To: design office
Subject: kick-off, radio-controlled tracked mower for rental fleets

A rental firm with branches in hill country wants a tracked mower that its customers steer by radio from safe ground. It is for road banks, orchards and dam faces where nobody should walk behind a machine. Hirers get ten minutes' instruction, hit stumps and stones, and bring it back wet and caked in clippings. We plan 300 a year.

It has a 22 hp petrol engine and cuts 800 mm wide. Cutting height must be adjustable by remote control over at least 40 to 180 mm. It must climb 25° all day and work banks of 45° in spells of a few minutes, both up and across, and must stay put there when parked. Ground speed is at least 3 km/h. Mean ground pressure stays under 15 kPa, so that wet turf survives.

It travels on the firm's trailers, which have 1,400 mm between the sides, 1,600 mm of free bed and 380 kg of payload left for it. One tank must last an hour of heavy cutting, also across a bank. Machines go from hire to hire without mains charging.

Blade tips may not exceed 96.5 m/s, the usual limit for rotary mowers, and must stand still within 7 seconds of a stop command. A lost radio link must stop tracks and engine without anyone's help. Driving the deck into a stump until the tracks slip must not put the machine out of work. Yard mechanics must be able to change the blades, and whatever powers the tracks, with hand tools and with the machine otherwise whole.

We are a mid-sized maker of outdoor machinery, with our own machining, sheet-metal, welding, moulding and paint departments. Forges, foundries, rubber and plastics moulders, spring makers, gear cutters, electronics assemblers and the usual catalogue suppliers are within reach.

The designer's answer:

**What the bank asks for**

I size the tracks and their drives at the 380 kg limit, which is 3,728 N. With a rolling resistance of 0.1, a steady 25° climb needs 3,728 × (0.4226 + 0.0906) = 1,913 N at the tracks, and 45° needs 2,900 N. A stump stops the machine with what the tracks can grip. At an expected 310 kg and a friction of 0.85 that is about 2.6 kN.

The 800 mm cut goes between the tracks. The deck is 845 mm wide and its links stand just outside it, so the tracks' inner faces lie 900 mm apart. With 120 mm tracks the ground pressure over the 828 mm between first and last road wheel would be 3,728 / (2 × 0.828 × 0.12) = 18.8 kPa, too much. Bought 180 mm rubber tracks give 12.5 kPa and a width of 1,260 mm. Tracks of 250 mm would use up the whole trailer.

**An engine that rises with its deck**

The first choice is where the engine stands. Fixed to the frame, it would drive the cutter by a belt, and 140 mm of height adjustment over a 300 mm span tilts that belt 13° either way from the middle. It would jump off. So the vertical-shaft V-twin stands on the deck, turns the cutter directly, and rises with it.

The price is power. At 3,600 rpm the tips would run at 151 m/s. I order the governor's stop sealed at 2,300 rpm, which gives 96.3 m/s and, at 44 N m, 10.6 kW of the engine's 16.4. Two small spindles could use the full speed, but they need a belt among the clippings.

The cutter is a 10 mm S355 bar with two swinging blades of 42CrMo4. Each blade pulls 0.353 kg × 0.327 m × (241 rad/s)² = 6.7 kN. A hardened bush takes that into the bored bar, and the bolt only clamps. The deck's 4 mm wall runs all round, 11 mm below the blades, with nothing that turns below its edge.

The lifted mass is about 100 kg. A single actuator would need a cross shaft where engine and generator stand, so each side has its own, pushing a tie bar that turns two bell cranks. At the top of the travel the deck gains 1.74 mm per millimetre of rod, so each actuator needs 100 × 9.81 × 1.74 / 2 = 854 N and has 2,500 N. The cut moves from 30 to 200 mm on 116 mm of a 120 mm stroke. The screws lock themselves, and two springs help.

Links alone would let the deck swing, so two 25 mm rods slide in bushes on the rails. Each rod can tilt a little in its bush, so I count it as a cantilever of at most 225 mm. With half the stump load that is 2,600 / 2 × 0.225 = 293 N m, or 190 MPa. A stump at the deck's corner may put all of it on one rod, and 380 MPa is near the yield of C45. The rods are therefore of quenched and tempered 42CrMo4, which yields near 750 MPa.

**Two kilowatts for the tracks**

A hydrostatic drive would put its pump on the moving engine, with pressure hoses flexing at every lift. Electric motors need only cables. Batteries alone would have to give 90 A for an hour, nearly three times the 32 Ah I have room for, and then be charged. A ribbed belt from the crankshaft therefore drives a 100 A, 28 V generator, which covers the 90 A of the drives and 8 A of controls, with little to spare.

Each track has a 1 kW, 3.2 N m brushless motor. A worm gear at 60 % efficiency would leave 63 N m at the sprocket, or 1,230 N for both tracks. Two spur stages, 12:93 and 12:51, make 32.9 to 1. Less 6 %, they give 99 N m at a radius of 103 mm, so 1,922 N in all, and twice that at peak. Speed is 3.5 km/h. The motor's 6 N m brake holds 198 N m at the sprocket; parking at 45° needs 136.

At peak the second pinion's teeth carry 49.6 N m / 12 mm = 4.1 kN on 22 mm of module 2. With a form factor of 3 that is 280 MPa, which is work for case-hardened 16MnCr5. In reverse at peak torque the track's taut run carries about 2.3 kN, pretension included, and pulls the front idler with twice that, 4.6 kN. I allow the sprocket the same load, 32.5 mm outside the outer bearing, though its other run is then nearly slack. With the torque this makes about 150 MPa in the 25 mm journal of 42CrMo4. That 6205 bearing takes about 5.5 kN at peak, against a static rating near 7.8.

The idler's fork sits on a square slider. An M16 screw pushes it forward, and jam nuts on the screw bear on a plate welded to the track beam. Drawing it back 42 mm frees the track.

**Making 300**

The frame is S235: sawn 50 × 50 × 3 and 50 × 30 × 3 tube, and plate that is laser-cut and folded, all welded and powder coated. Nothing there needs a tool, but welded frames vary. Shims therefore set the axle to the frame's width and the guide bushes over their rods, and sleeves stand in the rails wherever a bolt would crush them.

Gear housings are sand-cast A356 in two halves with 2° of draft, and bearing seats are machined. Six hundred of each a year don't fill a die. Sprockets are sand-cast ductile iron. Only the wheel dishes, 7,200 a year, are stamped. Shafts, hubs, axles and bushes are turned.

**Fuel, cables and stopping**

Heavy cutting burns 10.6 kW × 0.35 kg/kWh / 0.74 = 5 l/h. The tank holds 8.7 l. A flat floor with an outlet in the middle would strand 24 % of the fuel across a 30° bank, so the floor falls 80 mm to the outlet. I estimate 11 % there, and 25 % at 45°. With the cap downhill, a full tank's vent lies under fuel and shuts. A second vent with its own roll-over valve therefore stands at the tank's other end, and breathes uphill.

Batteries, controllers and board sit in a box at the rear, with filtered air. Cables for the moving deck leave through glands and hang in loops to clips on it. The contactor and the engine's fuel cut-off are fed through the receiver's fail-safe relay. A lost link or a break in that feed therefore cuts the fuel, drops the drives' supply and closes the brakes. A rocker switch alone is hard to hit in a hurry, so a latching mushroom button sits beside it on the panel, wired in series. It is rated 10 A, and the controls draw 8 A.

**Building and mending it**

Frame, wheels and axle come first. Then the complete deck goes in from below, followed by box, tank and lift, with the tracks last. Each blade hangs on one bolt. A track motor draws back into a notch in the axle's hanger and comes off in place. For a new belt the blade bar, hub, hatch cover and belt cover come off first.

**Check against the brief**

- Cut 800 mm, height 30 to 200 mm against 40 to 180: met.
- 22 hp: met as the engine's rating; 10.6 kW is usable. A generator at full load takes up to 4.7 kW of that, so cutting in tall wet grass is to be tested.
- 25° steady: met by calculation for the drives, 1,922 N against 1,712 at the 340 kg that it may weigh; at 380 kg, which a winch aboard may bring, nothing would be left over. The climb isn't shown for that, so the winch must stay off the machine there or the drives need more torque.
- 45°: 2,900 N is within the peak of 3,844, but at 380 kg each drive then draws 45 × 2,900 / 1,922 = 68 A through a 70 A fuse. That is too close for spells of minutes, so a larger fuse with leads to suit must be chosen, and the makers asked how long motors and controllers rated at 45 A bear it. Motor heat, the engine's oil supply and the margin against tipping backwards are to be tested.
- Parking, climbing and crossing at 45°: missed. Brake torque is sufficient, but all three take a grip of 1.0, more than the 0.85 I reckon with at the stump. The lugs must dig in; doubtful, and to be tested. A grip of 0.85 holds only to 40°, so on banks over 35°, or from a lower angle if tests on wet turf show a grip under 0.70, it must hang on a winch rope anchored above it and made fast to the frame's uphill side, which also guards against tipping. The rope must hold the full 2,636 N down the slope, and the winch's mass has to fit within the 380 kg, which leaves it 40 kg if the machine weighs 340. Where the winch sits, how it keeps the rope taut while the tracks climb and cross, and what the rope is made fast to on the frame have to be worked out.
- Speed 3.5 km/h against 3, 1,260 mm wide against 1,400, 1,406 mm long against 1,600: met.
- Ground pressure 12.5 kPa at the mass limit, against 15: met.
- Mass: estimated at 310 kg, perhaps 340; to be weighed.
- Fuel: about 1.3 h across 45°; to be tested, also with the cap downhill, where a full tank breathes through its second vent alone.
- Tip speed 96.3 m/s: met only at 2,300 rpm exactly, as 4 rpm more is over the limit. Each engine's no-load speed is to be tested before its stop is sealed, and the stop set lower if need be.
- Blade stop: about 6 s expected of the 7 allowed, with no clutch or blade brake; the run-down has still to be calculated, and is to be tested. If it takes longer, a blade brake must be added.
- Radio loss: provided in the circuit; to be tested.
- Stump: missed for a hit at the deck's corner. One guide rod can take it by calculation, 380 MPa against 750, but the rods' sockets and the deck beneath have still to be worked out for 2,600 × 0.265 = 689 N m, as the deck's top lies 40 mm below the sockets' upper ends. At 380 kg the tracks slip only at 3,169 N, so 840 N m is the load to design for; the rod then sees 465 MPa. The whole is then to be tested.
- Rain and clippings: to be tested.
- Stones: the blades swing back from them; what blades and bar withstand is to be tested.
- Ten minutes' instruction: not shown; to be tried with hirers, winch rope included.
- No mains charging: met by calculation while the engine runs at its governed speed, as a steady 25° at 340 kg takes about 88 A of the generator's 100. At 380 kg it takes 98 A, so the generator's output when hot must be established, and a larger one fitted if it falls short; steeper spells draw on the batteries.
- Yard repairs: met for blades and motors; the belt takes longer.

One trade-off remains. The tracks flatten grass outside the cut, so passes must overlap.

**Not ready for the steep bank**

The model that follows still lacks the winch rope, larger drive fuses with leads to suit, and sockets and a deck worked out for the guide rods' load. All three hold up its release.

design.py (build123d, millimetres) builds the pieces and their assembly, and ends with product, the parts list, where each made piece names the folder of its shop programs. Its other words: bodies: what moves as one, the first standing still; joins: how the copies of a body hold; joints: a tree, each at 0 in the pose drawn; stops: copies that meet at the end of a range; loops: pins that close a linkage; couples: gears, screws, belts and cables; rolls: how it runs on the floor; springs: their two ends; cables: drawn only; order: each copy with the way it comes from, and how far; show: about six seconds of the product at work; along: threaded on before the wire is fixed; yearly: how many are made in a year; spec: the ratings, loads, sizes and flows of such a product; drives: what moves each axis; tolerances: datums, sizes and fits that matter, by piece. Part 1 of 5:

FILE: design.py
"""Radio-controlled tracked mower: 22 hp V-twin, 800 mm cut, electric track drives and deck lift."""
from functools import cache
from itertools import accumulate
from math import acos, atan2, cos, degrees, dist, hypot, pi, radians, sin, sqrt, tan

from build123d import *

# x to the right, y forward from the rear axle, z up from the floor.

SIDES = (-1, 1)
PITCH = {3: 0.5, 4: 0.7, 5: 0.8, 6: 1, 8: 1.25, 10: 1.5, 12: 1.75, 16: 2}
LEAD_IN = 0.8
EDGE_BREAK = 0.3  # on the cut edges that a hand meets, of pieces too long to tumble
CLEAR = {4: 4.5, 5: 5.5, 6: 6.6, 8: 9, 10: 11, 12: 13.5, 16: 17.5}

# Tracks, 180 x 72 with 42 links
TRACK_X, TRACK_W, LINKS = 540, 180, 42
BAND, LUG, HORN = 16, 16, 22
AXLE_Z = 250
SPROCKET_TEETH, SPROCKET_ROOT, SPROCKET_TIP, SPROCKET_W = 9, 95, 111, 22
SPROCKET_HUB_D, SPROCKET_HUB = 54, (-25, 22)
WHEEL_D = 130
WHEEL_Z = LUG + BAND + WHEEL_D / 2
WHEEL_Y = (200, 476, 752, 1028)
CARRIER, IDLER = (600, 297), (1178, 272)
WHEELS = [*((y, WHEEL_Z) for y in WHEEL_Y), CARRIER, IDLER]
HUB_D, HUB_BORE, HUB_L, HUB_FIT, HUB_FLOAT = 57, 43, 128, 0.02, 0.15
DISH_T, DISH_R, DISH_AT, DISH_H = 3, 7, 31, 26
WHEEL_SPAN, AXLE_SHORT = 136, 0.3  # the axle stops short of the walls, so that it drops in; its bolt draws them onto its ends
WHEEL_AXLE, WHEEL_BOLT_L = (13, 25), 170  # bore and outside
WHEEL_CLIP = (19, 1.3, 1.2)  # DIN 471 for a 20 shaft: groove, its width, the ring's thickness
B6202, B6204, B6205 = (15, 35, 11, 21.4), (20, 47, 14, 28.6), (25, 52, 15, 33.6)  # ball bearings: bore, outside, width, inner ring

# Track beams and tensioners
BEAM_T, BEAM_R, BEAM_TOP, BEAM_Y = 4, 5, 185, (146, 1093)
BEAM_X = TRACK_X - WHEEL_SPAN / 2 - BEAM_T
SLIDER, SLIDER_PLAY, SLIDER_Y = 40, 0.8, (829, 1098)  # room for the tube's tolerance, the fold and both coats
SLIDER_Z = BEAM_TOP + SLIDER_PLAY + SLIDER / 2
TENSION_TRAVEL, TENSION_Y, TENSION_PLATE, TENSION_SCREW_L, SLIDER_NUT = 42, 738, 10, 120, 15
BRIDGE_T, BRIDGE_TOP, CHEEK_T = 15, 32, 6
GUIDE_Y = (878, SLIDER_Y[1] - TENSION_TRAVEL)

# Frame
TUBE, TUBE_WALL, TUBE_R = 50, 3, 5
RAIL_X, RAIL_Z = 397, 385
FRAME_REAR, FRAME_FRONT, FRAME_CORNER = 237, 1221, 113
RAIL_L = FRAME_FRONT - FRAME_CORNER - FRAME_REAR
RAIL_OUT, RAIL_IN, RAIL_TOP, RAIL_BOTTOM = RAIL_X + TUBE / 2, RAIL_X - TUBE / 2, RAIL_Z + TUBE / 2, RAIL_Z - TUBE / 2
LEG_W, LEG_LEAN, LEG_X, LEG_Y = 30, 28, 400, (240, 1030)
LEG_L = (RAIL_BOTTOM - BEAM_TOP) / cos(radians(LEG_LEAN))
RAIL_SLEEVE, TANK_SLEEVE = (13, 18), (9, 12)  # welded in where a bolt is drawn through a rail
PLATE = 8
HANGER_X, HANGER_BOLT = BEAM_X - PLATE, 45
HANGER_LAP, HANGER_NOTCH = 330, 42  # its end on the beam, and half the notch behind the motor
SHELF_T, SHELF_X, SHELF_Y = PLATE, 345, (47, LEG_Y[0] - TUBE / 2)

# Gear housings; their z runs along the axle from the split, their x toward the motor
GEARBOX_X, GEARBOX_TILT = 214, 25
MODULE_2, PINION_2, WHEEL_2 = 2, 12, 51
MODULE_1, PINION_1, WHEEL_1 = 1, 12, 93
SHIFT, BACKLASH = 0.3, 0.1
COUNTER_U = MODULE_2 * (PINION_2 + WHEEL_2) / 2
MOTOR_U = COUNTER_U + MODULE_1 * (PINION_1 + WHEEL_1) / 2
RATIO = WHEEL_2 / PINION_2 * WHEEL_1 / PINION_1
CASE_R, CASE_BARREL, CASE_NECK, CASE_L = 59, 18, 48, 57
CASE_END_R, CASE_WALL, CASE_DEPTH, CASE_STEP, CASE_PAD = 55, 4.5, 32, 22, 49
CASE_LUG_R, CASE_LUG_H, CASE_LIP, DRAFT = 7, 12, 3, 2
CASE_BOLT_R, CASE_BOLT_ANGLES, CASE_RIB = CASE_R + 6, (105, 146, -146, -105), 32
CASE_BOLTS = [*((CASE_BOLT_R * cos(radians(a)), CASE_BOLT_R * sin(radians(a))) for a in CASE_BOLT_ANGLES), *((x, s * y) for x, y in ((48, 66), (105, 64), (MOTOR_U + 45, 45)) for s in SIDES)]
CASE_DOWELS, DOWEL_HOLE = [(16, -64), (MOTOR_U + CASE_END_R + 6, 0)], (5.98, 6.03)  # tight in the cover, sliding in the other half
CASE_PLUGS, CASE_PLUG_H = [(112, -32), (112, 32)], 45
MOTOR_SQUARE, MOTOR_L, MOTOR_PILOT, MOTOR_PCD, MOTOR_PLUG = 80, 185, 50, 90, 90
MOTOR_BOLTS = [(MOTOR_U + MOTOR_PCD / 2 * cos(radians(a)), MOTOR_PCD / 2 * sin(radians(a))) for a in (45, 135, 225, 315)]
FLANGE_D, FLANGE_T, FLANGE_PCD, FLANGE_L, RING_T = 80, 8, 66, 30, 5
FLANGE_BOLTS = [(FLANGE_PCD / 2 * cos(radians(a)), FLANGE_PCD / 2 * sin(radians(a))) for a in range(30, 360, 60)]
FLANGE_AT = CASE_L + RING_T
AXLE_TUBE_D, AXLE_TUBE_WALL = 51, 4
CUP_D, CUP_X, CUP_END, OUTER_BEARING_X = 64, 448, 521, 500
OUTER_TUBE_L = CUP_X - GEARBOX_X - FLANGE_AT - FLANGE_L
MIDDLE_TUBE_L = 2 * (GEARBOX_X - FLANGE_AT - FLANGE_L)
AXLE_PLATE, AXLE_PLATE_T, AXLE_SHIM = 118, 10, 2
SHAFT_D, SHAFT_BAR, INNER_BEARING_W, SHAFT_TAP = 25, 30, -35, 22
WHEEL_2_W, WHEEL_1_W, WHEEL_1_BORE = (-11, 11), (14, 27), 17
BEARING_FLOAT, SEAL_W, JOURNAL_FIT, NOSE_D = 2, 7, 0.012, 31
SHAFT_JOURNAL, K5 = SHAFT_D + 0.01, [-0.008, 0.001]  # 25 k5, as these inner rings turn under their load
SEAL_AT = BEARING_FLOAT + B6205[2] - INNER_BEARING_W - SEAL_W
SEAL_LAND_D, SEAL_LAND = 29.9, (SEAL_AT - 2 * BEARING_FLOAT, SEAL_AT + SEAL_W + 2 * BEARING_FLOAT)  # plunge ground for the seal's lip, within 30 h11 to DIN 3760
SHAFT_ENDS = (INNER_BEARING_W - B6205[2] + 0.5, TRACK_X - GEARBOX_X + SPROCKET_HUB[1] - 1)
SHAFT_WASHER = (10.5, 32, 8)
SHAFT_KEYS, SHAFT_KEY = (-12, TRACK_X - GEARBOX_X + 1), (8, 7, 36, 4)  # DIN 6885 A: width, height, length, depth in the shaft
COUNTER_KEY_AT, COUNTER_KEY = 22.5, (5, 5, 16, 3)  # DIN 6885 A

# Deck lift
CRANK_Y, CRANK_UP, CRANK_ARM, CRANK_DROOP = (580, 945), 105, 165, 18
CRANK_END = (-CRANK_ARM * cos(radians(CRANK_DROOP)), -CRANK_ARM * sin(radians(CRANK_DROOP)))
PLAY = 0.5
CRANK_X = RAIL_OUT + PLAY
LINK_L, LINK_T, LINK_BACK = 140, 6, 145
LINK_X = CRANK_X + PLATE + PLAY
DECK_PIN_Z = RAIL_Z + CRANK_END[1] - sqrt(LINK_L**2 - (LINK_BACK + CRANK_END[0]) ** 2)
PIVOT_D, PIN_D = 20, 14
ACTUATOR_X, ACTUATOR_Y, ACTUATOR_Z, ACTUATOR_L = RAIL_OUT + PLATE / 2, 342, 545, 393
ACTUATOR_ROD_D, ACTUATOR_TUBE_D, ACTUATOR_FORK, EYE_D = 24, 35, 30, 12
TIE_T, TIE_Z = 10, RAIL_Z + CRANK_UP
TIE_X = ACTUATOR_X - ACTUATOR_ROD_D / 2 - PLAY - TIE_T
ROD_PIN_L = TIE_T + ACTUATOR_ROD_D + 2 * PLAY
ROD_X, ROD_Y, ROD_D, ROD_TOP, ROD_TAP = 327, 718, 25, 580, 30
GUIDE_BUSH_D, GUIDE_BOLT, GUIDE_FLANGE, GUIDE_SHIM = 32, 14, 3, 2
SOCKET_D, SOCKET_PAD_D = 45, 150
SPRING_D, SPRING_WIRE, SPRING_COILS, SPRING_FREE = 35, 3, 20, 275
SPRING_L = ROD_TOP - RAIL_TOP - GUIDE_FLANGE
BRACKET_X, BRACKET_H, BRACKET_W, BRACKET_T = -392, 57, 36, 4  # holds the rear control clear of the actuator and the tie bar
HANDLES, HANDLE_H = [(-358, 497, RAIL_TOP + BRACKET_H), (-385, 990, RAIL_TOP)], 106  # throttle and choke

# Deck, cutter and engine; their z is measured from the deck's top
DECK_Y, DECK_Z, DECK_T = 815, 165, 4  # its height and thickness
DECK_R, DECK_NOSE, DECK_CORNER, DECK_JOINT = CRANK_X, 20, 100, 190
WALL_H = 72  # all round, its edge lies 11 below the blades, and below every bolt that turns
SKIRT_T, SKIRT_TOP, SKIRT_H, SKIRT_RUN, STRIP_T, STRIP_H = 4, -14, 78, 220, 3, 24
SKIRT_ANGLES, SKIRT_STEPS = (-16, -8, 0, 8, 16), (30, 88, 146, 204)
PEDESTAL_W, PEDESTAL_H, PEDESTAL_T, PEDESTAL_Y, PEDESTAL_DRAIN = 320, 40, 5, (-385, 150), 6
HATCH, HATCH_COVER, HATCH_T = 230, (300, 260), 3  # the way to the belt, the pulley and the engine's bolts
HATCH_BOLTS = [(x, y) for x in (-135, 135) for y in (-70, 70)]
BELT_COVER_T, BELT_COVER_SCREWS = 2, [(x, PEDESTAL_Y[0] + 10) for x in (-100, 100)]
ENGINE_BOLTS = [(x, y) for x in (-90, 90) for y in (-90, 90)]  # on the 254 circle of a vertical-shaft engine
CRANKSHAFT_D, CRANKSHAFT_KEY, CRANKSHAFT_END = 25.4, 6.35, -52  # 1 inch shaft, 1/4 inch key, 7/16-20 UNF
CENTRE_WASHER, CENTRE_BOLT_L = (11.5, 44, 8), 44.45
CLIP_AT, CLIP_D, CLIP_ARM, CLIP_T = [(-215, -200), (215, -200), (-180, -300)], (9, 17, 21), 22, 2.5  # engine's loom, starter's leads, generator's leads
GENERATOR_Y, GENERATOR_EARS, GENERATOR_EAR_T = -264, [(-88, 0), (88, 0)], 16
GENERATOR_STUD, GENERATOR_STUDS, GENERATOR_STUD_Z = 86, (-14, 14), 132
SLIDE_W, SLIDE_Y, SLIDE_T, SLIDE_LIP, TAKE_UP, SLACK_OFF = 284, (-75, 85), 5, 32, 25, 20
SLIDE_BOLTS = [(x, y) for x in (-125, 125) for y in (-35, 25)]
JACK_X, JACK_Z, JACK_L, JACK_LUG_Y, JACK_LUG_T = -132, 22, 80, -140, 10
PULLEY_R, SMALL_PULLEY_R, PULLEY_W, BELT_Z, PULLEY_Z = 80, 32.5, 25, 18, (5, 33)
BELT_RIBS, RIB_PITCH, RIB_W, RIB_FLANK = 6, 3.56, 3, 20  # ISO 9982 PK
GOVERNED_RPM = 2300  # 96 m/s at the blades' tips, the limit for rotary mowers
CUT_D, CUT_Z, CUT_RANGE = 800, 100, (30, 200)
BLADE_AT, BLADE_T, BLADE_W, BLADE_EYE, BLADE_BEVEL, BLADE_LAND = 260, 5, 72, 27, 30, 0.5
BLADE_L = sqrt((CUT_D / 2) ** 2 - (BLADE_W / 2) ** 2) - BLADE_AT
BLADE_Z, BLADE_PIN = CUT_Z - DECK_Z, 30
BLADE_SPIGOT, BLADE_COLLAR, BLADE_BOLT_L, BLADE_BOLT_HEAD, SPIGOT_PLAY = 24, 7, 55, 33.6, 0.03  # bolt and countersink for ISO 10642 M16
BAR_Z, BAR_T, BAR_W, BAR_PILOT, BAR_BOLT = BLADE_Z + BLADE_T + PLAY, 10, 80, 36, 36
SHROUD_Z, SHROUD_TOP, FAN_R, FAN_TOP = 140, 268, 120, 297  # from the engine's foot
STARTER_AT, STARTER_D, STARTER_STUD, STARTER_STUDS, RECTIFIER_AT = (158, -22), 72, 50, (100, 50), (-140, -20)
CRANKCASE_R, GOVERNOR_AT, ENGINE_PLUG_AT = 116, (-118, 112), (-140, 85)  # angle and height on the crankcase

# Control box; its origin is the middle of its lower rear edge
BOX_Y, BOX_Z, BOX_W, BOX_D, BOX_H, BOX_KNEE, BOX_SLOPE = 25, 283, 814, 185, 241, 149, 41
BOX_RIDGE = (BOX_H - BOX_KNEE) / tan(radians(BOX_SLOPE))
COVER_T, COVER_LIP, FLOOR_T, END_T = 1.5, 20, 2, 3
COVER_SCREWS, COVER_SCREW_Z = (-360, 0, 360), (12, BOX_H - 13)
NOTCH_W, NOTCH_D, HOOD_H = 104, 64, 32
PANEL_AT, METER_X, ROCKER_X, LAMP_X, BUTTON_STEP, PANEL_HOLE = 72, -76, 20, 100, 73, 22.3
BUTTON_X = [LAMP_X + k * BUTTON_STEP for k in (1, 2, 3)]
STOP_X, STOP_DEPTH = -17, 36  # between the meter and the main switch
METER_HOLE, ROCKER_HOLE = (58.5, 28.5), (13.5, 28)
FAN_AT, FAN_HOLES, FILTER_T = (50, 95), 71.5, 8  # 80 mm fan
BOX_DRAINS, FOAM_W, FOAM_T, FOAM_PRESSED = [(-120, 20), (120, 20)], 6, 8, 4.5
GROMMET_AT, GROMMET_D = (305, 40), 40
MOTOR_LEADS = [(-4.5, -4.5, 6.5), (-4.5, 4.5, 6.5), (4.5, -4.5, 6.5), (4.5, 4.5, 6)]  # three phases, and the Hall sensors with the brake: x, y, diameter
GLAND_X, GLAND_Z, GLAND_D, GLAND_L, GLAND_THREAD = 350, 195, 40, 26, 9  # M40 x 1.5
GLAND_LEADS = {-1: {"generator plus": (5.6, -6, 10), "generator minus": (-5.6, -6, 10), "ignition": (9, 5.5, 5), "fuel": (0, 3.5, 3), "charge": (3.5, 10.5, 3), "lift": (-9, 5.5, 5), "height": (-3.5, 10.5, 3.5)},
               1: {"starter plus": (5, -4, 8), "starter minus": (-5, -4, 8), "receiver": (-9, 6, 5), "lift": (8, 6, 5), "height": (0, 10, 3.5)}}  # x, z, diameter
BOX_BOLTS, STRAP_BOLTS = [(s * 363, 45) for s in SIDES], [(s * 386, 150) for s in SIDES]
TRAY_Y, TRAY_H, TRAY_W, TRAY_LIP = 93, 150, 808, (638, 40)
BATTERY_D, BATTERY_H, BATTERY_L, STARTER_L, BATTERY_GAP = 77, 170, 267, 181, 0.2
STRAP_T, STRAP_W, PAD_L, PAD_FREE, PAD_PRESSED = 5, 30, 100, 6, 4
BATTERY_Y = TRAY_Y + FLOOR_T + BATTERY_D / 2
BATTERY_ROW = BATTERY_L + STARTER_L / 2 + BATTERY_GAP
BATTERY_X = [(k + 0.5) * BATTERY_L + k * BATTERY_GAP - BATTERY_ROW for k in (0, 1)]
STARTER_X = BATTERY_ROW - STARTER_L / 2
STRAP_LEG, STRAP_TOP, LIP_Y = BATTERY_ROW + PAD_PRESSED, BATTERY_H + PAD_PRESSED, BATTERY_Y + BATTERY_D / 2 + PLAY
UNIT_Z = 92  # the electrics stand in a row on the tray's back
BOARD_X, BOARD_SIZE, BOARD_CORNER, STANDOFF = 228, (160, 104), 3, 10
BOARD_HOLES = [(x, y) for x in (-74, 0, 74) for y in (-46, 46)]
BOARD_PLUGS = {"supply": (-58, -43), "switch": (-22, -43), "contactor": (12, -43), "left drive": (24, -43), "right drive": (35, -43), "fan": (46, -43), "solenoid": (58, -43),
               "left lift": (-52, 43), "right lift": (-12, 43), "ignition": (18, 43), "left height": (36, 43), "right height": (52, 43), "receiver": (71, 24), "panel": (71, -8)}
CONTROLLER_X, CONTACTOR_X, FUSE_X, GENERATOR_FUSE_X, DRIVE_FUSE_X, SOLENOID_X = (-86, 66), -285, -345, -241, (-210, -179), 355
CONTROLLER_SCREW, CONTROLLER_GAP, CONTROLLER_POST_D = 67, 10, 7.1  # air passes between the controllers and the batteries' tray
CONTROLLER_POSTS = [(x + s * CONTROLLER_SCREW, UNIT_Z) for x in CONTROLLER_X for s in SIDES]
LEAD_FUSE_X, LEAD_FUSE_Z, LEAD_FUSE_STUD = (-330, 345), 22, 26
UNIT_STUDS = [*((x, UNIT_Z + d) for x in (CONTACTOR_X, FUSE_X, GENERATOR_FUSE_X, *DRIVE_FUSE_X, SOLENOID_X) for d in (-42, 42)),
              *((x + s * LEAD_FUSE_STUD, LEAD_FUSE_Z) for x in LEAD_FUSE_X for s in SIDES)]
RECEIVER_AT, RECEIVER_SCREWS, AERIAL_H = (230, 165), 64, 157  # the aerial reaches over box and tank

# Fuel tank; its origin is the middle of its lower rear edge
TANK_Y, TANK_Z, TANK_W, TANK_D, TANK_H, TANK_T = 290, 373, 616, 66, 190, 2
NECK_X, NECK_H, NECK_BORE, NECK_THREAD = 251, 24, 36, (45, 1.5, 12)
SUMP_H, SUMP_FLAT, SUMP_LAND, OUTLET_H = 80, 60, 25, 14  # the floor falls to the middle, so that fuel reaches the outlet across a bank
TAB_T, TAB_BOLT = 4, 17
TANK_MID = TANK_Y + TANK_D / 2


# ---------------------------------------------------------------- sketching aids

def at(x=0, y=0, z=0, up=(0, 0, 1), along=None):
    """A place whose z points along up and whose x points along along."""
    up = Vector(up).normalized()
    along = Vector(along or ((0, 1, 0) if abs(up.X) > 0.7 else (1, 0, 0)))
    return Location(Plane((x, y, z), x_dir=along - up * along.dot(up), z_dir=up))


def polar(r, angle, centre=(0, 0)):
    return centre[0] + r * cos(radians(angle)), centre[1] + r * sin(radians(angle))


def facing_up(edges):
    face = Face(Wire(edges))
    return face if face.normal_at().Z > 0 else -face


def outline(*corners):
    """A closed outline through corners (x, y) or (x, y, radius)."""
    points, arcs = [Vector(c[0], c[1]) for c in corners], []
    for k, (p, c) in enumerate(zip(points, corners)):
        r = c[2] if len(c) > 2 else 0
        a, b = (points[k - 1] - p).normalized(), (points[(k + 1) % len(points)] - p).normalized()
        half = acos(max(-1, min(1, a.dot(b)))) / 2
        arcs.append((p + a * r / tan(half), p + (a + b).normalized() * (r / sin(half) - r), p + b * r / tan(half)) if r else (p, None, p))
    edges = []
    for (start, middle, end), following in zip(arcs, arcs[1:] + arcs[:1]):
        if middle is not None:
            edges.append(Edge.make_three_point_arc(start, middle, end))
        if (following[0] - end).length > 1e-5:
            edges.append(Edge.make_line(end, following[0]))
    return facing_up(edges)


def folded(t, r, *corners):
    """The section of sheet that lies to the left of a line through corners; r is the inner radius, unless a corner names its own."""
    points, near, far = [Vector(c[0], c[1]) for c in corners], [], []
    ways = [(b - a).normalized() for a, b in zip(points, points[1:])]
    for p, c, a, b in zip(points, corners, ways[:1] + ways, ways + ways[-1:]):
        turn, inner = a.cross(b).Z, c[2] if len(c) > 2 else r
        q = p + Vector(-a.Y - b.Y, a.X + b.X) * t / (1 + a.dot(b))
        radii = (0, 0) if abs(turn) < 1e-9 else (inner + t, inner) if turn > 0 else (inner, inner + t)
        near.append((p.X, p.Y, radii[0]))
        far.append((q.X, q.Y, radii[1]))
    return outline(*near, *far[::-1])


def wrap_angles(circles):
    """Where a band that runs counterclockwise round circles (x, y, r) meets and leaves each."""
    leave = [degrees(atan2(b[1] - a[1], b[0] - a[0]) - acos((a[2] - b[2]) / dist(a[:2], b[:2]))) for a, b in zip(circles, [*circles[1:], circles[0]])]
    return [(leave[k - 1], leave[k - 1] + (leave[k] - leave[k - 1]) % 360) for k in range(len(circles))]


def wrapped(circles, grow=0):
    """The outline of a band round circles (x, y, r)."""
    arcs = [[polar(r + grow, a, (x, y)) for a in (on, (on + off) / 2, off)] for (x, y, r), (on, off) in zip(circles, wrap_angles(circles))]
    return facing_up([e for arc, after in zip(arcs, arcs[1:] + arcs[:1]) for e in (Edge.make_three_point_arc(*arc), Edge.make_line(arc[2], after[0]))])


def rounded(w, h, r=0, x=0, y=0):
    return outline(*((x + i * w / 2, y + j * h / 2, r) for i, j in ((-1, -1), (1, -1), (1, 1), (-1, 1))))


def hexagon(flats):
    return outline(*(polar(flats / sqrt(3), a) for a in range(0, 360, 60)))


def gear(module, teeth, shift):
    """Involute teeth of 20 degrees, one of them on the x axis."""
    pitch, pressure = module * teeth / 2, radians(20)
    base, tip, root = pitch * cos(pressure), pitch + module * (1 + shift), pitch - module * (1.25 - shift)
    thick = (module * (pi / 2 + 2 * shift * tan(pressure)) - BACKLASH) / (2 * pitch) + tan(pressure) - pressure
    half = lambda r: degrees(thick - tan(acos(min(1, base / r))) + acos(min(1, base / r)))
    radii, edges = [root + (tip - root) * k / 6 for k in range(7)], []
    for a in (360 * k / teeth for k in range(teeth)):
        rise, fall = [polar(r, a - half(r)) for r in radii], [polar(r, a + half(r)) for r in radii[::-1]]
        edges += [Edge.make_spline([Vector(p) for p in rise]), Edge.make_three_point_arc(rise[-1], polar(tip, a), fall[0]), Edge.make_spline([Vector(p) for p in fall]),
                  Edge.make_three_point_arc(fall[-1], polar(root, a + 180 / teeth), polar(root, a + 360 / teeth - half(root)))]
    return facing_up(edges)


# ---------------------------------------------------------------- features of the piece being built

def raise_up(face, z0, z1, mode=Mode.ADD, place=Location()):
    extrude(place * Pos(0, 0, z0) * face, z1 - z0, mode=mode)


def taper(lower, z0, upper, z1, mode=Mode.ADD, place=Location()):
    loft([place * Pos(0, 0, z0) * lower, place * Pos(0, 0, z1) * upper], ruled=True, mode=mode)


def turn(*profile, mode=Mode.ADD, place=Location()):
    """Revolves a profile of (radius, z) about z."""
    add(place * Solid.revolve(Plane.XZ * outline(*profile), 360, Axis.Z), mode=mode)


def block(x0, x1, y0, y1, z0, z1, mode=Mode.ADD, place=Location()):
    add(place * Solid.make_box(x1 - x0, y1 - y0, z1 - z0, Plane((x0, y0, z0))), mode=mode)


def pegs(points, d, z0, z1, mode=Mode.ADD, place=Location()):
    add([place * Solid.make_cylinder(d / 2, z1 - z0, Plane((x, y, z0))) for x, y in points], mode=mode)


def peg(d, z0, z1, mode=Mode.ADD, place=Location()):
    pegs([(0, 0)], d, z0, z1, mode, place)


def holes(points, d, z0, z1, place=Location()):
    pegs(points, d, z0, z1, Mode.SUBTRACT, place)


def hole(d, z0, z1, place=Location()):
    holes([(0, 0)], d, z0, z1, place)


def rims(faces):
    """The outer edges of faces, without those of their holes."""
    return ShapeList(edge for face in faces for edge in face.outer_wire().edges())


def cut_edges(sheet, t):
    """Where the outline of a folded sheet meets its two faces."""
    cut = [face for face in sheet.faces() if face.area < 0.51 * t * sum(edge.length for edge in face.edges())]
    around = [edge for face in sheet.faces() if face not in cut for edge in face.outer_wire().edges()]
    return ShapeList(edge for face in cut for edge in face.edges() if edge in around)


def core_drill(d):
    return round(d - PITCH[d] + 0.01, 1)


def drill_depth(d, depth):
    """To the point of the 140 degree core drill under a thread of that depth."""
    return round(depth + 2 * PITCH[d] + core_drill(d) / 2 * tan(radians(20)), 1)


def tapped(d, depth, place):
    """A blind metric thread down from place."""
    r, point = core_drill(d) / 2, drill_depth(d, depth)
    turn((0, 0), (d / 2, 0), (d / 2, -depth), (r, -depth), (r, r * tan(radians(20)) - point), (0, -point), mode=Mode.SUBTRACT, place=place)


def seat(d, floor, mouth, x=0):
    """A bore with a lead-in at its mouth."""
    lead = LEAD_IN if mouth > floor else -LEAD_IN
    turn((0, floor), (d / 2, floor), (d / 2, mouth - lead), (d / 2 + LEAD_IN, mouth), (0, mouth), mode=Mode.SUBTRACT, place=Pos(x, 0))


def key_seat(shaft_d, key, z):
    """The pocket for a round-ended key, on the +x side of a shaft along z."""
    raise_up(rounded(key[0], key[2], key[0] / 2), shaft_d / 2 - key[3], shaft_d / 2, Mode.SUBTRACT, at(0, 0, z, (1, 0, 0)))


def keyway_reach(shaft_d, key):
    return shaft_d / 2 - key[3] + key[1] + 0.3


def keyway(shaft_d, key, z0, z1):
    block(0, keyway_reach(shaft_d, key), -key[0] / 2, key[0] / 2, z0, z1, Mode.SUBTRACT)


SIDE_ON = Location(Plane.YZ)  # a sketch of (y, z), raised along x
END_ON = Location(Plane.XZ)  # a sketch of (x, z), raised along -y
DOWN = (0, 0, -1)


def mitred_tube(w, h, length, start, end):
    """Rectangular tube along x from 0; each end moves by the tangent of its mitre times y."""
    raise_up(rounded(w, h, TUBE_R), -w, length + w, place=SIDE_ON)
    raise_up(rounded(w - 2 * TUBE_WALL, h - 2 * TUBE_WALL, TUBE_R - TUBE_WALL), -w, length + w, Mode.SUBTRACT, SIDE_ON)
    a, b = w * tan(radians(start)), w * tan(radians(end))
    raise_up(outline((-a, -w), (length - b, -w), (length + b, w), (a, w)), -h, h, Mode.INTERSECT)


# ---------------------------------------------------------------- frame

def make_rear_tube():
    with BuildPart() as tube:
        mitred_tube(TUBE, TUBE, 2 * RAIL_X, 45, -45)
    return tube.part


def make_front_tube():
    with BuildPart() as tube:
        mitred_tube(TUBE, TUBE, 2 * (RAIL_X - FRAME_CORNER), 22.5, -22.5)
    return tube.part


def make_corner_tube():
    with BuildPart() as tube:
        mitred_tube(TUBE, TUBE, FRAME_CORNER * sqrt(2), 22.5, -22.5)
    return tube.part


RAIL_SLEEVE_Y = (*CRANK_Y, ROD_Y - GUIDE_BOLT, ROD_Y + GUIDE_BOLT)
RAIL_CROSS_HOLES = [(y - FRAME_REAR, RAIL_SLEEVE[1]) for y in RAIL_SLEEVE_Y]
RAIL_TANK_HOLES = [(TANK_MID + d - FRAME_REAR, 0) for d in (-TAB_BOLT, TAB_BOLT)]
RAIL_HANDLE_HOLES = [(HANDLES[1][1] - FRAME_REAR, RAIL_X + HANDLES[1][0])]


@cache
def make_right_rail():
    with BuildPart() as rail:
        mitred_tube(TUBE, TUBE, RAIL_L, 45, -22.5)
        for x, d in RAIL_CROSS_HOLES:
            holes([(x, 0)], d, -TUBE, TUBE, END_ON)
        holes(RAIL_TANK_HOLES, TANK_SLEEVE[1], -TUBE, TUBE)
    return rail.part


def make_left_rail():
    with BuildPart() as rail:
        add(make_right_rail())
        holes(RAIL_HANDLE_HOLES, CLEAR[10], -TUBE, TUBE)
    return rail.part


def make_rail_sleeve():
    return ring(*RAIL_SLEEVE, TUBE)


def make_tank_sleeve():
    return ring(*TANK_SLEEVE, TUBE)


def make_leg():
    with BuildPart() as leg:
        mitred_tube(LEG_W, TUBE, LEG_L, LEG_LEAN, LEG_LEAN)
    return leg.part


def wheel_channel(depth, length):
    """The U that a wheel's axle is bolted into: its web lies on z = 0, its legs rise to depth."""
    half = WHEEL_SPAN / 2 + BEAM_T
    raise_up(folded(BEAM_T, BEAM_R, (-half, depth), (-half, 0), (half, 0), (half, depth)), -length, length, place=END_ON)


def beam_blank():
    axle, hem, scallop = BEAM_TOP - WHEEL_Z, 115, 85
    edge = [(y + d, z, 25) for y in WHEEL_Y for d, z in ((-95, scallop), (-35, hem), (35, hem), (95, scallop))][1:-1]
    with BuildPart() as beam:
        wheel_channel(hem, BEAM_Y[1])
        raise_up(outline((BEAM_Y[0], 0), (BEAM_Y[0], scallop, 15), *edge, (BEAM_Y[1], scallop, 15), (BEAM_Y[1], 0)), -WHEEL_SPAN, WHEEL_SPAN, Mode.INTERSECT, SIDE_ON)
        holes([(y, axle) for y in WHEEL_Y], CLEAR[12], -WHEEL_SPAN, WHEEL_SPAN, SIDE_ON)
    return beam.part


def make_track_beam():
    """Lies on its back here; y is that of the machine."""
    with BuildPart() as beam:
        add(beam_blank())
        chamfer(cut_edges(beam.part, BEAM_T), EDGE_BREAK)
    return beam.part


def make_carrier_bracket():
    axle, foot = CARRIER[1] - BEAM_TOP, 45
    with BuildPart() as bracket:
        wheel_channel(axle + 22, foot)
        raise_up(outline((-foot, 0), (foot, 0), (foot, 28), (20, axle + 22, 18), (-20, axle + 22, 18), (-foot, 28)), -WHEEL_SPAN, WHEEL_SPAN, Mode.INTERSECT, SIDE_ON)
        holes([(0, axle)], CLEAR[12], -WHEEL_SPAN, WHEEL_SPAN, SIDE_ON)
    return bracket.part


def make_fork_bridge():
    """Its origin is the middle of the slider's end; y is up, z forward."""
    with BuildPart() as bridge:
        block(-WHEEL_SPAN / 2, WHEEL_SPAN / 2, -SLIDER / 2, BRIDGE_TOP, 0, BRIDGE_T)
    return bridge.part


def make_fork_cheek():
    rise, reach, low = IDLER[1] - SLIDER_Z, IDLER[0] - SLIDER_Y[1], -SLIDER / 2
    with BuildPart() as cheek:
        raise_up(outline((0, low), (30, low, 10), (reach + 22, rise - 20, 20), (reach + 22, rise + 23, 20), (reach - 16, rise + 23, 20), (0, BRIDGE_TOP + 6, 6)), 0, CHEEK_T)
        holes([(reach, rise)], CLEAR[12], 0, CHEEK_T)
    return cheek.part


def make_slider():
    with BuildPart() as slider:
        mitred_tube(SLIDER, SLIDER, SLIDER_Y[1] - SLIDER_Y[0], 0, 0)
    return slider.part


def make_slider_nut():
    with BuildPart() as nut:
        raise_up(rounded(SLIDER - 2, SLIDER - 2, TUBE_R), 0, SLIDER_NUT)
        hole(16, 0, SLIDER_NUT)
    return nut.part


def make_slider_guide():
    half, top = SLIDER / 2 + SLIDER_PLAY, SLIDER + 2 * SLIDER_PLAY
    with BuildPart() as guide:
        raise_up(folded(BEAM_T, 4, (-half, 0), (-half, top), (half, top), (half, 0)), GUIDE_Y[0] - GUIDE_Y[1], 0, place=END_ON)
    return guide.part


def make_tension_plate():
    """It reaches across to the beam's walls, which take the track's pull."""
    foot, half = BEAM_TOP - SLIDER_Z, WHEEL_SPAN / 2 - BEAM_R - 1
    with BuildPart() as plate:
        raise_up(outline((-half, foot), (half, foot), (half, 4, 8), (22, 24, 12), (-22, 24, 12), (-half, 4, 8)), 0, TENSION_PLATE)
        hole(16.5, 0, TENSION_PLATE)
    return plate.part


AXLE_BOLTS = [(y, z) for y in (-HANGER_BOLT, HANGER_BOLT) for z in (-HANGER_BOLT, HANGER_BOLT)]


def hanger_blank():
    """Its origin is the axle, which goes into the slot from behind. The motor draws back into the notch, and so comes off in the machine."""
    edge, leg, beam, shelf = HANGER_BOLT + 18, SHELF_Y[1], BEAM_TOP - AXLE_Z - 12, BOX_Z - AXLE_Z + 6
    by_motor = lambda u, v, r: (*polar(v, 90 - GEARBOX_TILT, polar(MOTOR_U + u, -GEARBOX_TILT)), r)
    toe = (MOTOR_U - HANGER_NOTCH - edge * sin(radians(GEARBOX_TILT))) / cos(radians(GEARBOX_TILT))
    notch = [(toe, -edge, 8), by_motor(-HANGER_NOTCH, HANGER_NOTCH, 22), by_motor(HANGER_NOTCH, HANGER_NOTCH, 22), by_motor(HANGER_NOTCH, -20, 20)]
    with BuildPart() as hanger:
        raise_up(outline((-edge, -edge, 16), *notch, (BEAM_Y[0], beam - 58, 10), (HANGER_LAP, beam - 58, 8), (HANGER_LAP, beam, 8), (leg, beam, 5),
                         (leg, shelf, 5), (150, edge, 20), (-edge, edge, 16)), 0, PLATE)
        raise_up(wrapped([(0, 0, CUP_D / 2 + 0.3), (-2 * edge, 0, CUP_D / 2 + 0.3)]), 0, PLATE, Mode.SUBTRACT)
        holes(AXLE_BOLTS, CLEAR[10], 0, PLATE)
    return hanger.part


def make_axle_hanger():
    with BuildPart() as hanger:
        add(hanger_blank())
        chamfer(rims(hanger.faces().filter_by(Plane.XY)), EDGE_BREAK)
    return hanger.part


def make_axle_shim():
    """Slid in from behind. Its thickness is chosen, 0.5 to 4, to make up the axle's length to the width of the welded frame."""
    with BuildPart() as shim:
        raise_up(rounded(AXLE_PLATE, AXLE_PLATE, 14), 0, AXLE_SHIM)
        raise_up(wrapped([(0, 0, CUP_D / 2 + 0.3), (AXLE_PLATE, 0, CUP_D / 2 + 0.3)]), 0, AXLE_SHIM, Mode.SUBTRACT)
        holes(AXLE_BOLTS, CLEAR[10], 0, AXLE_SHIM)
    return shim.part


def make_control_bracket():
    reach = HANDLES[0][0] - BRACKET_X
    with BuildPart() as bracket:
        raise_up(folded(BRACKET_T, 4, (reach + 15, BRACKET_H), (0, BRACKET_H), (0, 0)), -BRACKET_W / 2, BRACKET_W / 2, place=END_ON)
        holes([(reach, 0)], CLEAR[10], 0, BRACKET_H)
    return bracket.part


SHELF_HOLES = [(x - SHELF_X, y + BOX_Y - SHELF_Y[0]) for x, y in (BOX_BOLTS[1], STRAP_BOLTS[1])]


def make_box_shelf():
    w, d = HANGER_X - SHELF_X, SHELF_Y[1] - SHELF_Y[0]
    with BuildPart() as shelf:
        raise_up(outline((0, 0, 8), (w, 0), (w, d), (0, d, 8)), 0, SHELF_T)
        holes(SHELF_HOLES, 8, 0, SHELF_T)
    return shelf.part


def make_actuator_post():
    """Its origin is the actuator's rear eye."""
    foot, rail = RAIL_BOTTOM + 8 - ACTUATOR_Z, RAIL_TOP - ACTUATOR_Z
    with BuildPart() as post:
        raise_up(outline((-62, foot, 4), (24, foot, 4), (24, rail), (12, 13, 12), (-13, 13, 12), (-62, rail, 20)), 0, PLATE)
        hole(EYE_D + 0.2, 0, PLATE)
    return post.part


# ---------------------------------------------------------------- wheels and tracks

WHEEL_BEARING_AT = HUB_L / 2 - B6204[2]


def make_wheel_hub():
    end, shoulder, r = HUB_L / 2, WHEEL_BEARING_AT - HUB_FLOAT, (B6204[1] - HUB_FIT) / 2
    half = [(HUB_BORE / 2, shoulder), (r, shoulder), (r, end - 0.8), (r + 0.8, end), (HUB_D / 2, end)]
    with BuildPart() as hub:
        turn(*half, *((x, -z) for x, z in half[::-1]))
    return hub.part


def make_wheel_dish():
    with BuildPart() as dish:
        revolve(Plane.XZ * folded(DISH_T, DISH_R, (HUB_D / 2 + 0.15, 0), (WHEEL_D / 2, 0), (WHEEL_D / 2, DISH_H)), Axis.Z)
    return dish.part


def make_wheel_axle():
    """A tube; circlips keep the bearings on it, so that the wheel goes in as one."""
    end, shoulder, r, (bore, d), (groove, width, _) = WHEEL_SPAN / 2 - AXLE_SHORT, WHEEL_BEARING_AT, B6204[0] / 2, WHEEL_AXLE, WHEEL_CLIP
    half = [(d / 2, shoulder), (r, shoulder), (r, HUB_L / 2), (groove / 2, HUB_L / 2), (groove / 2, HUB_L / 2 + width), (r, HUB_L / 2 + width), (r, end - 0.6), (r - 0.6, end), (bore / 2, end)]
    with BuildPart() as axle:
        turn(*half, *((x, -z) for x, z in half[::-1]))
    return axle.part


def sprocket_blank(stock=0):
    """The sprocket as it is moulded, parted at z = 0, with stock on the ends of its hub."""
    rim, web, hub, slope = SPROCKET_W / 2, 5, SPROCKET_HUB_D / 2, tan(radians(DRAFT))
    low, high = SPROCKET_HUB[0] - stock, SPROCKET_HUB[1] + stock
    tooth = lambda g: outline((SPROCKET_ROOT - 8, g - 15), (SPROCKET_ROOT, g - 14), (SPROCKET_TIP - g, g - 5, 4), (SPROCKET_TIP - g, 5 - g, 4), (SPROCKET_ROOT, 14 - g), (SPROCKET_ROOT - 8, 15 - g))
    with BuildPart() as blank:
        turn((0, low), (hub + low * slope, low), (hub, -web, 4), (SPROCKET_ROOT - 16, -web, 3), (SPROCKET_ROOT - 13, -rim, 2), (SPROCKET_ROOT - rim * slope, -rim), (SPROCKET_ROOT, 0),
             (SPROCKET_ROOT - rim * slope, rim), (SPROCKET_ROOT - 13, rim, 2), (SPROCKET_ROOT - 16, web, 3), (hub, web, 4), (hub - high * slope, high), (0, high))
        for k in range(SPROCKET_TEETH):
            for way in SIDES:
                taper(tooth(0), 0, tooth(1), way * (rim - 1), place=Rot(0, 0, 180 + 360 * k / SPROCKET_TEETH))
        for a in range(30, 360, 60):
            turn((0, -rim), (16, -rim), (15, 0), (16, rim), (0, rim), mode=Mode.SUBTRACT, place=Pos(*polar(54, a)))
    return blank.part


SPROCKET_NOSE = (NOSE_D / 2, SPROCKET_HUB[0] + 8)  # turned down to bear on the inner ring alone


def make_sprocket():
    low, high = SPROCKET_HUB
    r = SHAFT_D / 2
    with BuildPart() as sprocket:
        add(sprocket_blank())
        turn((SPROCKET_NOSE[0], low), (SPROCKET_HUB_D, low), (SPROCKET_HUB_D, SPROCKET_NOSE[1]), SPROCKET_NOSE, mode=Mode.SUBTRACT)
        turn((0, low), (r + 0.8, low), (r, low + 0.8), (r, high), (0, high), mode=Mode.SUBTRACT)
        keyway(SHAFT_D, SHAFT_KEY, low, high)
    return sprocket.part


TRACK_WHEELS = [(0, AXLE_Z, SPROCKET_ROOT), *((*w, WHEEL_D / 2) for w in (WHEELS[0], WHEELS[3], IDLER, CARRIER))]


def track_stations(offset):
    """For each link a place on the track's cord: x along it, y across, z outward."""
    circles = [(y, z, r + BAND / 2) for y, z, r in TRACK_WHEELS]
    angles = wrap_angles(circles)
    runs = [(radians(off - on) * c[2], dist(polar(c[2], off, c), polar(n[2], off, n))) for c, n, (on, off) in zip(circles, circles[1:] + circles[:1], angles)]
    starts = [0, *accumulate(arc + line for arc, line in runs)]
    first = radians((180 - GEARBOX_TILT - angles[0][0]) % 360) * circles[0][2]  # a drive hole lies on the rearmost tooth
    for k in range(LINKS):
        s = (first + (k + offset) * starts[-1] / LINKS) % starts[-1]
        i = max(j for j in range(len(circles)) if starts[j] <= s)
        arc = min(s - starts[i], runs[i][0])
        a = angles[i][0] + degrees(arc / circles[i][2])
        y, z = polar(s - starts[i] - arc, a + 90, polar(circles[i][2], a, circles[i]))
        yield at(0, y, z, (0, *polar(1, a)), (0, *polar(1, a - 90)))


def make_track():
    """Bought: rubber on steel cord, with siped chevron lugs and a channel for the drive holes outside, and guide horns inside."""
    w, sink = TRACK_W / 2, BAND / 2 - 7
    foot = [(-26, w - 1), (-26, 64), (-8, 36), (-8, 16), (24, 16), (24, 27), (36, 27), (36, 48), (18, 52), (8, 68), (8, w - 1)]
    crown = [(-19, w - 5), (-19, 66), (-1, 38), (-1, 20), (18, 20), (18, 31), (30, 31), (30, 44), (13, 48), (2, 66), (2, w - 5)]
    lugs = [Solid.make_loft([Pos(0, 0, z) * outline(*((x, s * y) for x, y in shape)).outer_wire() for z, shape in ((sink, foot), (BAND / 2 + LUG, crown))], ruled=True) for s in SIDES]
    sipes = [Solid.make_box(80, 1, 1, Plane((-40, s * y - 0.5, BAND / 2 + LUG - 1))) for s in SIDES for y in (27, 41, 54, 70, 78)]
    lugs = [lug.cut(*sipes) for lug in lugs]
    horns = [Solid.make_loft([Pos(0, s * 21, z) * rounded(l, t).outer_wire() for z, l, t in ((-BAND / 2 + 4, 30, 14), (-BAND / 2 - HORN, 14, 9))], ruled=True) for s in SIDES]
    bar = Solid.make_box(30, 26, 9, Plane((-15, -13, BAND / 2 - 5)))
    drive_hole = Solid.make_loft([Pos(0, 0, z) * rounded(l, t).outer_wire() for z, l, t in ((-BAND, 46, 26), (BAND, 22, 21))], ruled=True)
    with BuildPart() as track:
        raise_up(wrapped(TRACK_WHEELS, BAND - 2), -w, w, place=SIDE_ON)
        for s in SIDES:
            raise_up(wrapped(TRACK_WHEELS, BAND), s * 15, s * w, place=SIDE_ON)
        raise_up(wrapped(TRACK_WHEELS), -w, w, Mode.SUBTRACT, SIDE_ON)
        add([place * drive_hole for place in track_stations(0)], mode=Mode.SUBTRACT)
        add([place * shape for place in track_stations(0.5) for shape in (*lugs, *horns, bar)])
        block(-w, w, -AXLE_Z, IDLER[0] + AXLE_Z, -LUG, 0, Mode.SUBTRACT)  # the floor flattens the lugs under the end wheels
    return track.part


# ---------------------------------------------------------------- track drives

def case_shoulder(inset, stock=0):
    """What is cut from the rear of the housing to leave a cone about the axle; inset is the wall, for the room inside."""
    r, top, neck, far = CASE_R - inset, CASE_DEPTH + CASE_WALL - inset, FLANGE_D / 2 - inset, 2 * CASE_R
    knee, end = CASE_BARREL - inset / 2, CASE_L + stock
    with BuildPart() as shoulder:
        turn((far, knee - 4), (r + 2, knee - 4), (neck + 0.3, CASE_NECK - inset / 2, 8), (neck - stock * tan(radians(DRAFT)), end), (far, end))
        raise_up(outline((CASE_STEP + inset, 0), (far, 0), (far, top), (CASE_STEP + inset + 3, top)), -far, far, Mode.SUBTRACT, END_ON)
    return shoulder.part


def case_hull(grow):
    return wrapped([(0, 0, CASE_R), (MOTOR_U, 0, CASE_END_R)], grow)


def case_room(stock=0):
    slope = tan(radians(DRAFT))
    with BuildPart() as room:
        taper(case_hull(-CASE_WALL + stock * slope), -stock, case_hull(-CASE_WALL - CASE_DEPTH * slope), CASE_DEPTH)
        fillet(room.faces().sort_by(Axis.Z)[-1].edges(), 3)
        add(case_shoulder(CASE_WALL), mode=Mode.SUBTRACT)
    return room.part


def case_shell(motor_side, stock=0):
    """A half of the gear housing as it is moulded, open toward -z, with stock on its machined faces."""
    slope, roof = tan(radians(DRAFT)), CASE_DEPTH + CASE_WALL
    cone = lambda x, y, r, z0, z1: turn((0, z0), (r, z0), (r - (z1 - z0) * slope, z1), (0, z1), place=Pos(x, y))
    with BuildPart() as shell:
        taper(case_hull(stock * slope), -stock, case_hull(-roof * slope), roof)
        fillet(shell.faces().sort_by(Axis.Z)[-1].edges(), 6)
        peg(2 * CASE_R - 18, roof, CASE_L + stock)
        add(case_shoulder(0, stock), mode=Mode.SUBTRACT)
        taper(case_hull(CASE_LIP + stock * slope), -stock, case_hull(CASE_LIP - 4 * slope), 4)
        cone(COUNTER_U, 0, 25, CASE_DEPTH, CASE_PAD - 1)
        if motor_side:
            cone(MOTOR_U, 0, CASE_END_R - 1.2, CASE_DEPTH - 6, CASE_PAD + stock)
        else:
            for x, y in CASE_PLUGS:
                cone(x, y, 11, CASE_DEPTH, CASE_PLUG_H + stock)
        for x, y in CASE_BOLTS + case_dowels(motor_side):  # each lug runs into the wall
            lug = [(x, y, CASE_LUG_R), (*polar(12, degrees(atan2(-y, min(max(x, 0), MOTOR_U) - x)), (x, y)), CASE_LUG_R + 1)]
            taper(wrapped(lug, stock * slope), -stock, wrapped(lug, -CASE_LUG_H * slope), CASE_LUG_H)
        for a in CASE_BOLT_ANGLES:  # a rib runs out from each lug on the barrel
            taper(rounded(14, 14, 3, CASE_R - 7.7), CASE_LUG_H - 1, rounded(10, 5, 2, CASE_R - 8), CASE_RIB, place=Rot(0, 0, a))
        add(case_room(stock), mode=Mode.SUBTRACT)
    return shell.part


def case_dowels(motor_side):
    return [(x, y if motor_side else -y) for x, y in CASE_DOWELS]


FLANGE_TAP, MOTOR_TAP, SEAT_THROAT, COUNTER_RELIEF = 14, 12, 45, 26
COUNTER_SEAT = CASE_DEPTH + B6202[2] + 0.3


def seat_floor(motor_side):
    """The cover is bored right through: the inner bearing floats in it."""
    return SEAL_AT if motor_side else CASE_DEPTH - 1


def case_bores(motor_side):
    seat(B6205[1], seat_floor(motor_side), CASE_L)
    hole(SEAT_THROAT, 0, CASE_L)
    holes(CASE_BOLTS, CLEAR[6], 0, CASE_LUG_H)
    seat(B6202[1], COUNTER_SEAT, CASE_DEPTH, COUNTER_U)
    holes([(COUNTER_U, 0)], COUNTER_RELIEF, 0, COUNTER_SEAT + 0.7)
    holes(case_dowels(motor_side), DOWEL_HOLE[motor_side], 0, CASE_LUG_H)
    for x, y in FLANGE_BOLTS:
        tapped(6, FLANGE_TAP, Pos(x, y, CASE_L))


def make_motor_half():
    with BuildPart() as half:
        add(case_shell(True))
        case_bores(True)
        seat(MOTOR_PILOT, 0, CASE_PAD, MOTOR_U)
        for x, y in MOTOR_BOLTS:
            tapped(6, MOTOR_TAP, Pos(x, y, CASE_PAD))
    return half.part


def make_cover_half():
    with BuildPart() as half:
        add(case_shell(False))
        case_bores(False)
        holes(CASE_PLUGS, 10, 0, CASE_PLUG_H)
    return half.part


def make_output_wheel():
    (low, high), r = WHEEL_2_W, SHAFT_D / 2
    with BuildPart() as wheel:
        raise_up(gear(MODULE_2, WHEEL_2, -SHIFT), low, high)
        peg(44, INNER_BEARING_W + 4, low)
        peg(NOSE_D, INNER_BEARING_W, low)
        turn((0, INNER_BEARING_W), (r, INNER_BEARING_W), (r, high - 0.8), (r + 0.8, high), (0, high), mode=Mode.SUBTRACT)
        keyway(SHAFT_D, SHAFT_KEY, INNER_BEARING_W, high)
    return wheel.part


def make_first_wheel():
    (low, high), r = WHEEL_1_W, WHEEL_1_BORE / 2
    with BuildPart() as wheel:
        raise_up(gear(MODULE_1, WHEEL_1, -SHIFT), low, high)
        peg(30, high, CASE_DEPTH - 1)
        peg(21, CASE_DEPTH - 1, CASE_DEPTH)
        turn((0, low), (r + 0.6, low), (r, low + 0.6), (r, CASE_DEPTH), (0, CASE_DEPTH), mode=Mode.SUBTRACT)
        keyway(WHEEL_1_BORE, COUNTER_KEY, low, CASE_DEPTH)
    return wheel.part

PINION_W = (WHEEL_2_W[0] - 1, WHEEL_2_W[1] + 1)


def make_countershaft():
    end, r, fit = CASE_DEPTH + B6202[2], (B6202[0] + JOURNAL_FIT) / 2, WHEEL_1_BORE / 2
    with BuildPart() as shaft:
        turn((0, -end), (r - 0.6, -end), (r, 0.6 - end), (r, -CASE_DEPTH), (10, -CASE_DEPTH), (10, WHEEL_1_W[0]), (fit, WHEEL_1_W[0]),
             (fit, CASE_DEPTH - 1), (r, CASE_DEPTH - 0.3), (r, end - 0.6), (r - 0.6, end), (0, end))
        raise_up(gear(MODULE_2, PINION_2, SHIFT), *PINION_W)
        key_seat(WHEEL_1_BORE, COUNTER_KEY, COUNTER_KEY_AT)
    return shaft.part


def make_half_shaft():
    (low, high), r, bar, outer = SHAFT_ENDS, SHAFT_JOURNAL / 2, SHAFT_BAR / 2, OUTER_BEARING_X - GEARBOX_X
    with BuildPart() as shaft:
        turn((0, low), (r - 0.8, low), (r, low + 0.8), (r, WHEEL_2_W[1]), (bar, WHEEL_2_W[1]), (bar, outer - 2), (bar - 0.7, outer), (r, outer), (r, high - 0.8), (r - 0.8, high), (0, high))
        turn((SEAL_LAND_D / 2, SEAL_LAND[0]), (bar + 1, SEAL_LAND[0]), (bar + 1, SEAL_LAND[1]), (SEAL_LAND_D / 2, SEAL_LAND[1]), mode=Mode.SUBTRACT)
        for z in SHAFT_KEYS:
            key_seat(SHAFT_JOURNAL, SHAFT_KEY, z)
        tapped(10, SHAFT_TAP, at(z=high))
        tapped(10, SHAFT_TAP, at(z=low, up=DOWN))
    return shaft.part


def make_shaft_washer():
    return ring(*SHAFT_WASHER)


TUBE_SPIGOT = AXLE_TUBE_D / 2 - AXLE_TUBE_WALL - 0.25
FLANGE_NECK = [(AXLE_TUBE_D / 2, FLANGE_L - 4), (21, FLANGE_T + 6), (21, FLANGE_T), (AXLE_TUBE_D / 2, FLANGE_T)]


def make_tube_flange():
    pilot, bore, tip = B6205[1] / 2 - 0.03, 17, SEAL_AT + SEAL_W - FLANGE_AT
    with BuildPart() as flange:
        turn((bore, tip + 3), (22, tip + 3), (22, tip), (pilot - 0.6, tip), (pilot, tip + 0.6), (pilot, 0), (FLANGE_D / 2, 0), (FLANGE_D / 2, FLANGE_T - 1), (FLANGE_D / 2 - 1, FLANGE_T), (AXLE_TUBE_D / 2, FLANGE_T),
             (AXLE_TUBE_D / 2, FLANGE_L), (TUBE_SPIGOT, FLANGE_L), (TUBE_SPIGOT, FLANGE_L + 7), (TUBE_SPIGOT - 1, FLANGE_L + 8), (bore, FLANGE_L + 8))
        turn(*FLANGE_NECK, mode=Mode.SUBTRACT)
        holes(FLANGE_BOLTS, CLEAR[6], 0, FLANGE_T)
    return flange.part


def make_spacer_ring():
    with BuildPart() as ring:
        peg(FLANGE_D + 1, 0, RING_T)
        hole(B6205[1] + 0.5, 0, RING_T)
        holes(FLANGE_BOLTS, CLEAR[6], 0, RING_T)
    return ring.part


def axle_tube(length):
    with BuildPart() as tube:
        peg(AXLE_TUBE_D, 0, length)
        hole(AXLE_TUBE_D - 2 * AXLE_TUBE_WALL, 0, length)
    return tube.part


def make_outer_tube():
    return axle_tube(OUTER_TUBE_L)


def make_middle_tube():
    return axle_tube(MIDDLE_TUBE_L)


CLIP_GROOVE = (27.5, OUTER_BEARING_X - CUP_X + B6205[2], 2.15)  # DIN 472 for a 52 bore: radius, place, width


def make_bearing_cup():
    shoulder, end, r, (groove, z, w) = OUTER_BEARING_X - CUP_X, CUP_END - CUP_X, B6205[1] / 2, CLIP_GROOVE
    with BuildPart() as cup:
        turn((18, -8), (TUBE_SPIGOT - 1, -8), (TUBE_SPIGOT, -7), (TUBE_SPIGOT, 0), (CUP_D / 2 - 1, 0), (CUP_D / 2, 1), (CUP_D / 2, end), (r + 0.8, end), (r, end - 0.8), (r, shoulder), (18, shoulder))
        hole(2 * groove, z, z + w)
    return cup.part


def make_axle_plate():
    with BuildPart() as plate:
        raise_up(rounded(AXLE_PLATE, AXLE_PLATE, 14), 0, AXLE_PLATE_T)
        hole(CUP_D + 0.4, 0, AXLE_PLATE_T)
        holes(AXLE_BOLTS, 10, 0, AXLE_PLATE_T)
    return plate.part


def make_track_motor():
    """Bought: 80 frame with its brake at the rear; the flange lies on z = 0."""
    corners = [(x - MOTOR_U, y) for x, y in MOTOR_BOLTS]
    with BuildPart() as motor:
        raise_up(rounded(MOTOR_SQUARE, MOTOR_SQUARE, 8), 0, MOTOR_L - 55)
        raise_up(rounded(MOTOR_SQUARE - 4, MOTOR_SQUARE - 4, 8), MOTOR_L - 55, MOTOR_L)
        for x, y in corners:
            raise_up(rounded(24, 24, 6, x + 6 * x / abs(x), y + 6 * y / abs(y)), 10, MOTOR_L, Mode.SUBTRACT)
        peg(MOTOR_PILOT - 0.04, -14, 0)
        holes(corners, CLEAR[6], 0, 10)
        hole(20.1, -14, 20)
        hole(51, 20, 120)
        raise_up(rounded(26, 26, 4, -MOTOR_SQUARE / 2 - 9), MOTOR_PLUG, MOTOR_PLUG + 32)
    return motor.part


def make_motor_rotor():
    """The pinion is cut on the motor's shaft."""
    with BuildPart() as rotor:
        peg(50, 20.2, 119.8)
        peg(20, WHEEL_1_W[1] + 4 - CASE_PAD, 20.2)
        raise_up(gear(MODULE_1, PINION_1, SHIFT), WHEEL_1_W[0] - 1 - CASE_PAD, WHEEL_1_W[1] + 4 - CASE_PAD)
    return rotor.part


# ---------------------------------------------------------------- deck lift

def make_lift_crank():
    with BuildPart() as crank:
        raise_up(wrapped([(0, 0, 25), (0, CRANK_UP, 14)]), 0, PLATE)
        raise_up(wrapped([(0, 0, 25), (*CRANK_END, 14)]), 0, PLATE)
        fillet(crank.edges().filter_by(Axis.Z).sort_by_distance((-25, 20, 0))[0], 25)
        hole(PIVOT_D, 0, PLATE)
        holes([(0, CRANK_UP), CRANK_END], 8, 0, PLATE)
    return crank.part


def make_lift_link():
    with BuildPart() as link:
        raise_up(wrapped([(0, 0, 15), (LINK_L, 0, 15)]), 0, LINK_T)
        holes([(0, 0), (LINK_L, 0)], PIN_D, 0, LINK_T)
    return link.part


TIE_L, TIE_EAR = CRANK_Y[1] - CRANK_Y[0], (ACTUATOR_Y + ACTUATOR_L - CRANK_Y[0], ACTUATOR_Z - TIE_Z)


def tie_blank():
    r, (x, y) = 16, TIE_EAR
    with BuildPart() as bar:
        raise_up(outline((-r, -r, r), (TIE_L + r, -r, r), (TIE_L + r, r, r), (x + 32, r, 12), (x + 13, y + 15, 13), (x - 13, y + 15, 13), (x - 32, r, 12), (-r, r, r)), 0, TIE_T)
        holes([(0, 0), (TIE_L, 0)], PIN_D, 0, TIE_T)
        holes([TIE_EAR], EYE_D, 0, TIE_T)
    return bar.part


def make_tie_bar():
    with BuildPart() as bar:
        add(tie_blank())
        chamfer(rims(bar.faces().filter_by(Plane.XY)), EDGE_BREAK)
    return bar.part


def collar_bush(bore, d, length, collar_d, collar):
    """A sleeve from z = 0 to length, with its collar under z = 0."""
    with BuildPart() as bush:
        turn((bore / 2, -collar), (collar_d / 2 - 0.4, -collar), (collar_d / 2, 0.4 - collar), (collar_d / 2, 0), (d / 2, 0), (d / 2, length - 0.4), (d / 2 - 0.4, length), (bore / 2, length))
    return bush.part


def make_pivot_bush():
    return collar_bush(12.2, PIVOT_D - 0.1, PLATE + 2 * PLAY, 30, 3)


def make_link_bush():
    return collar_bush(8.2, PIN_D - 0.1, LINK_T + 2 * PLAY, 22, 2)


def make_tie_bush():
    return collar_bush(8.2, PIN_D - 0.1, TIE_T + 2 * PLAY, 22, CRANK_X - TIE_X - TIE_T - PLAY)
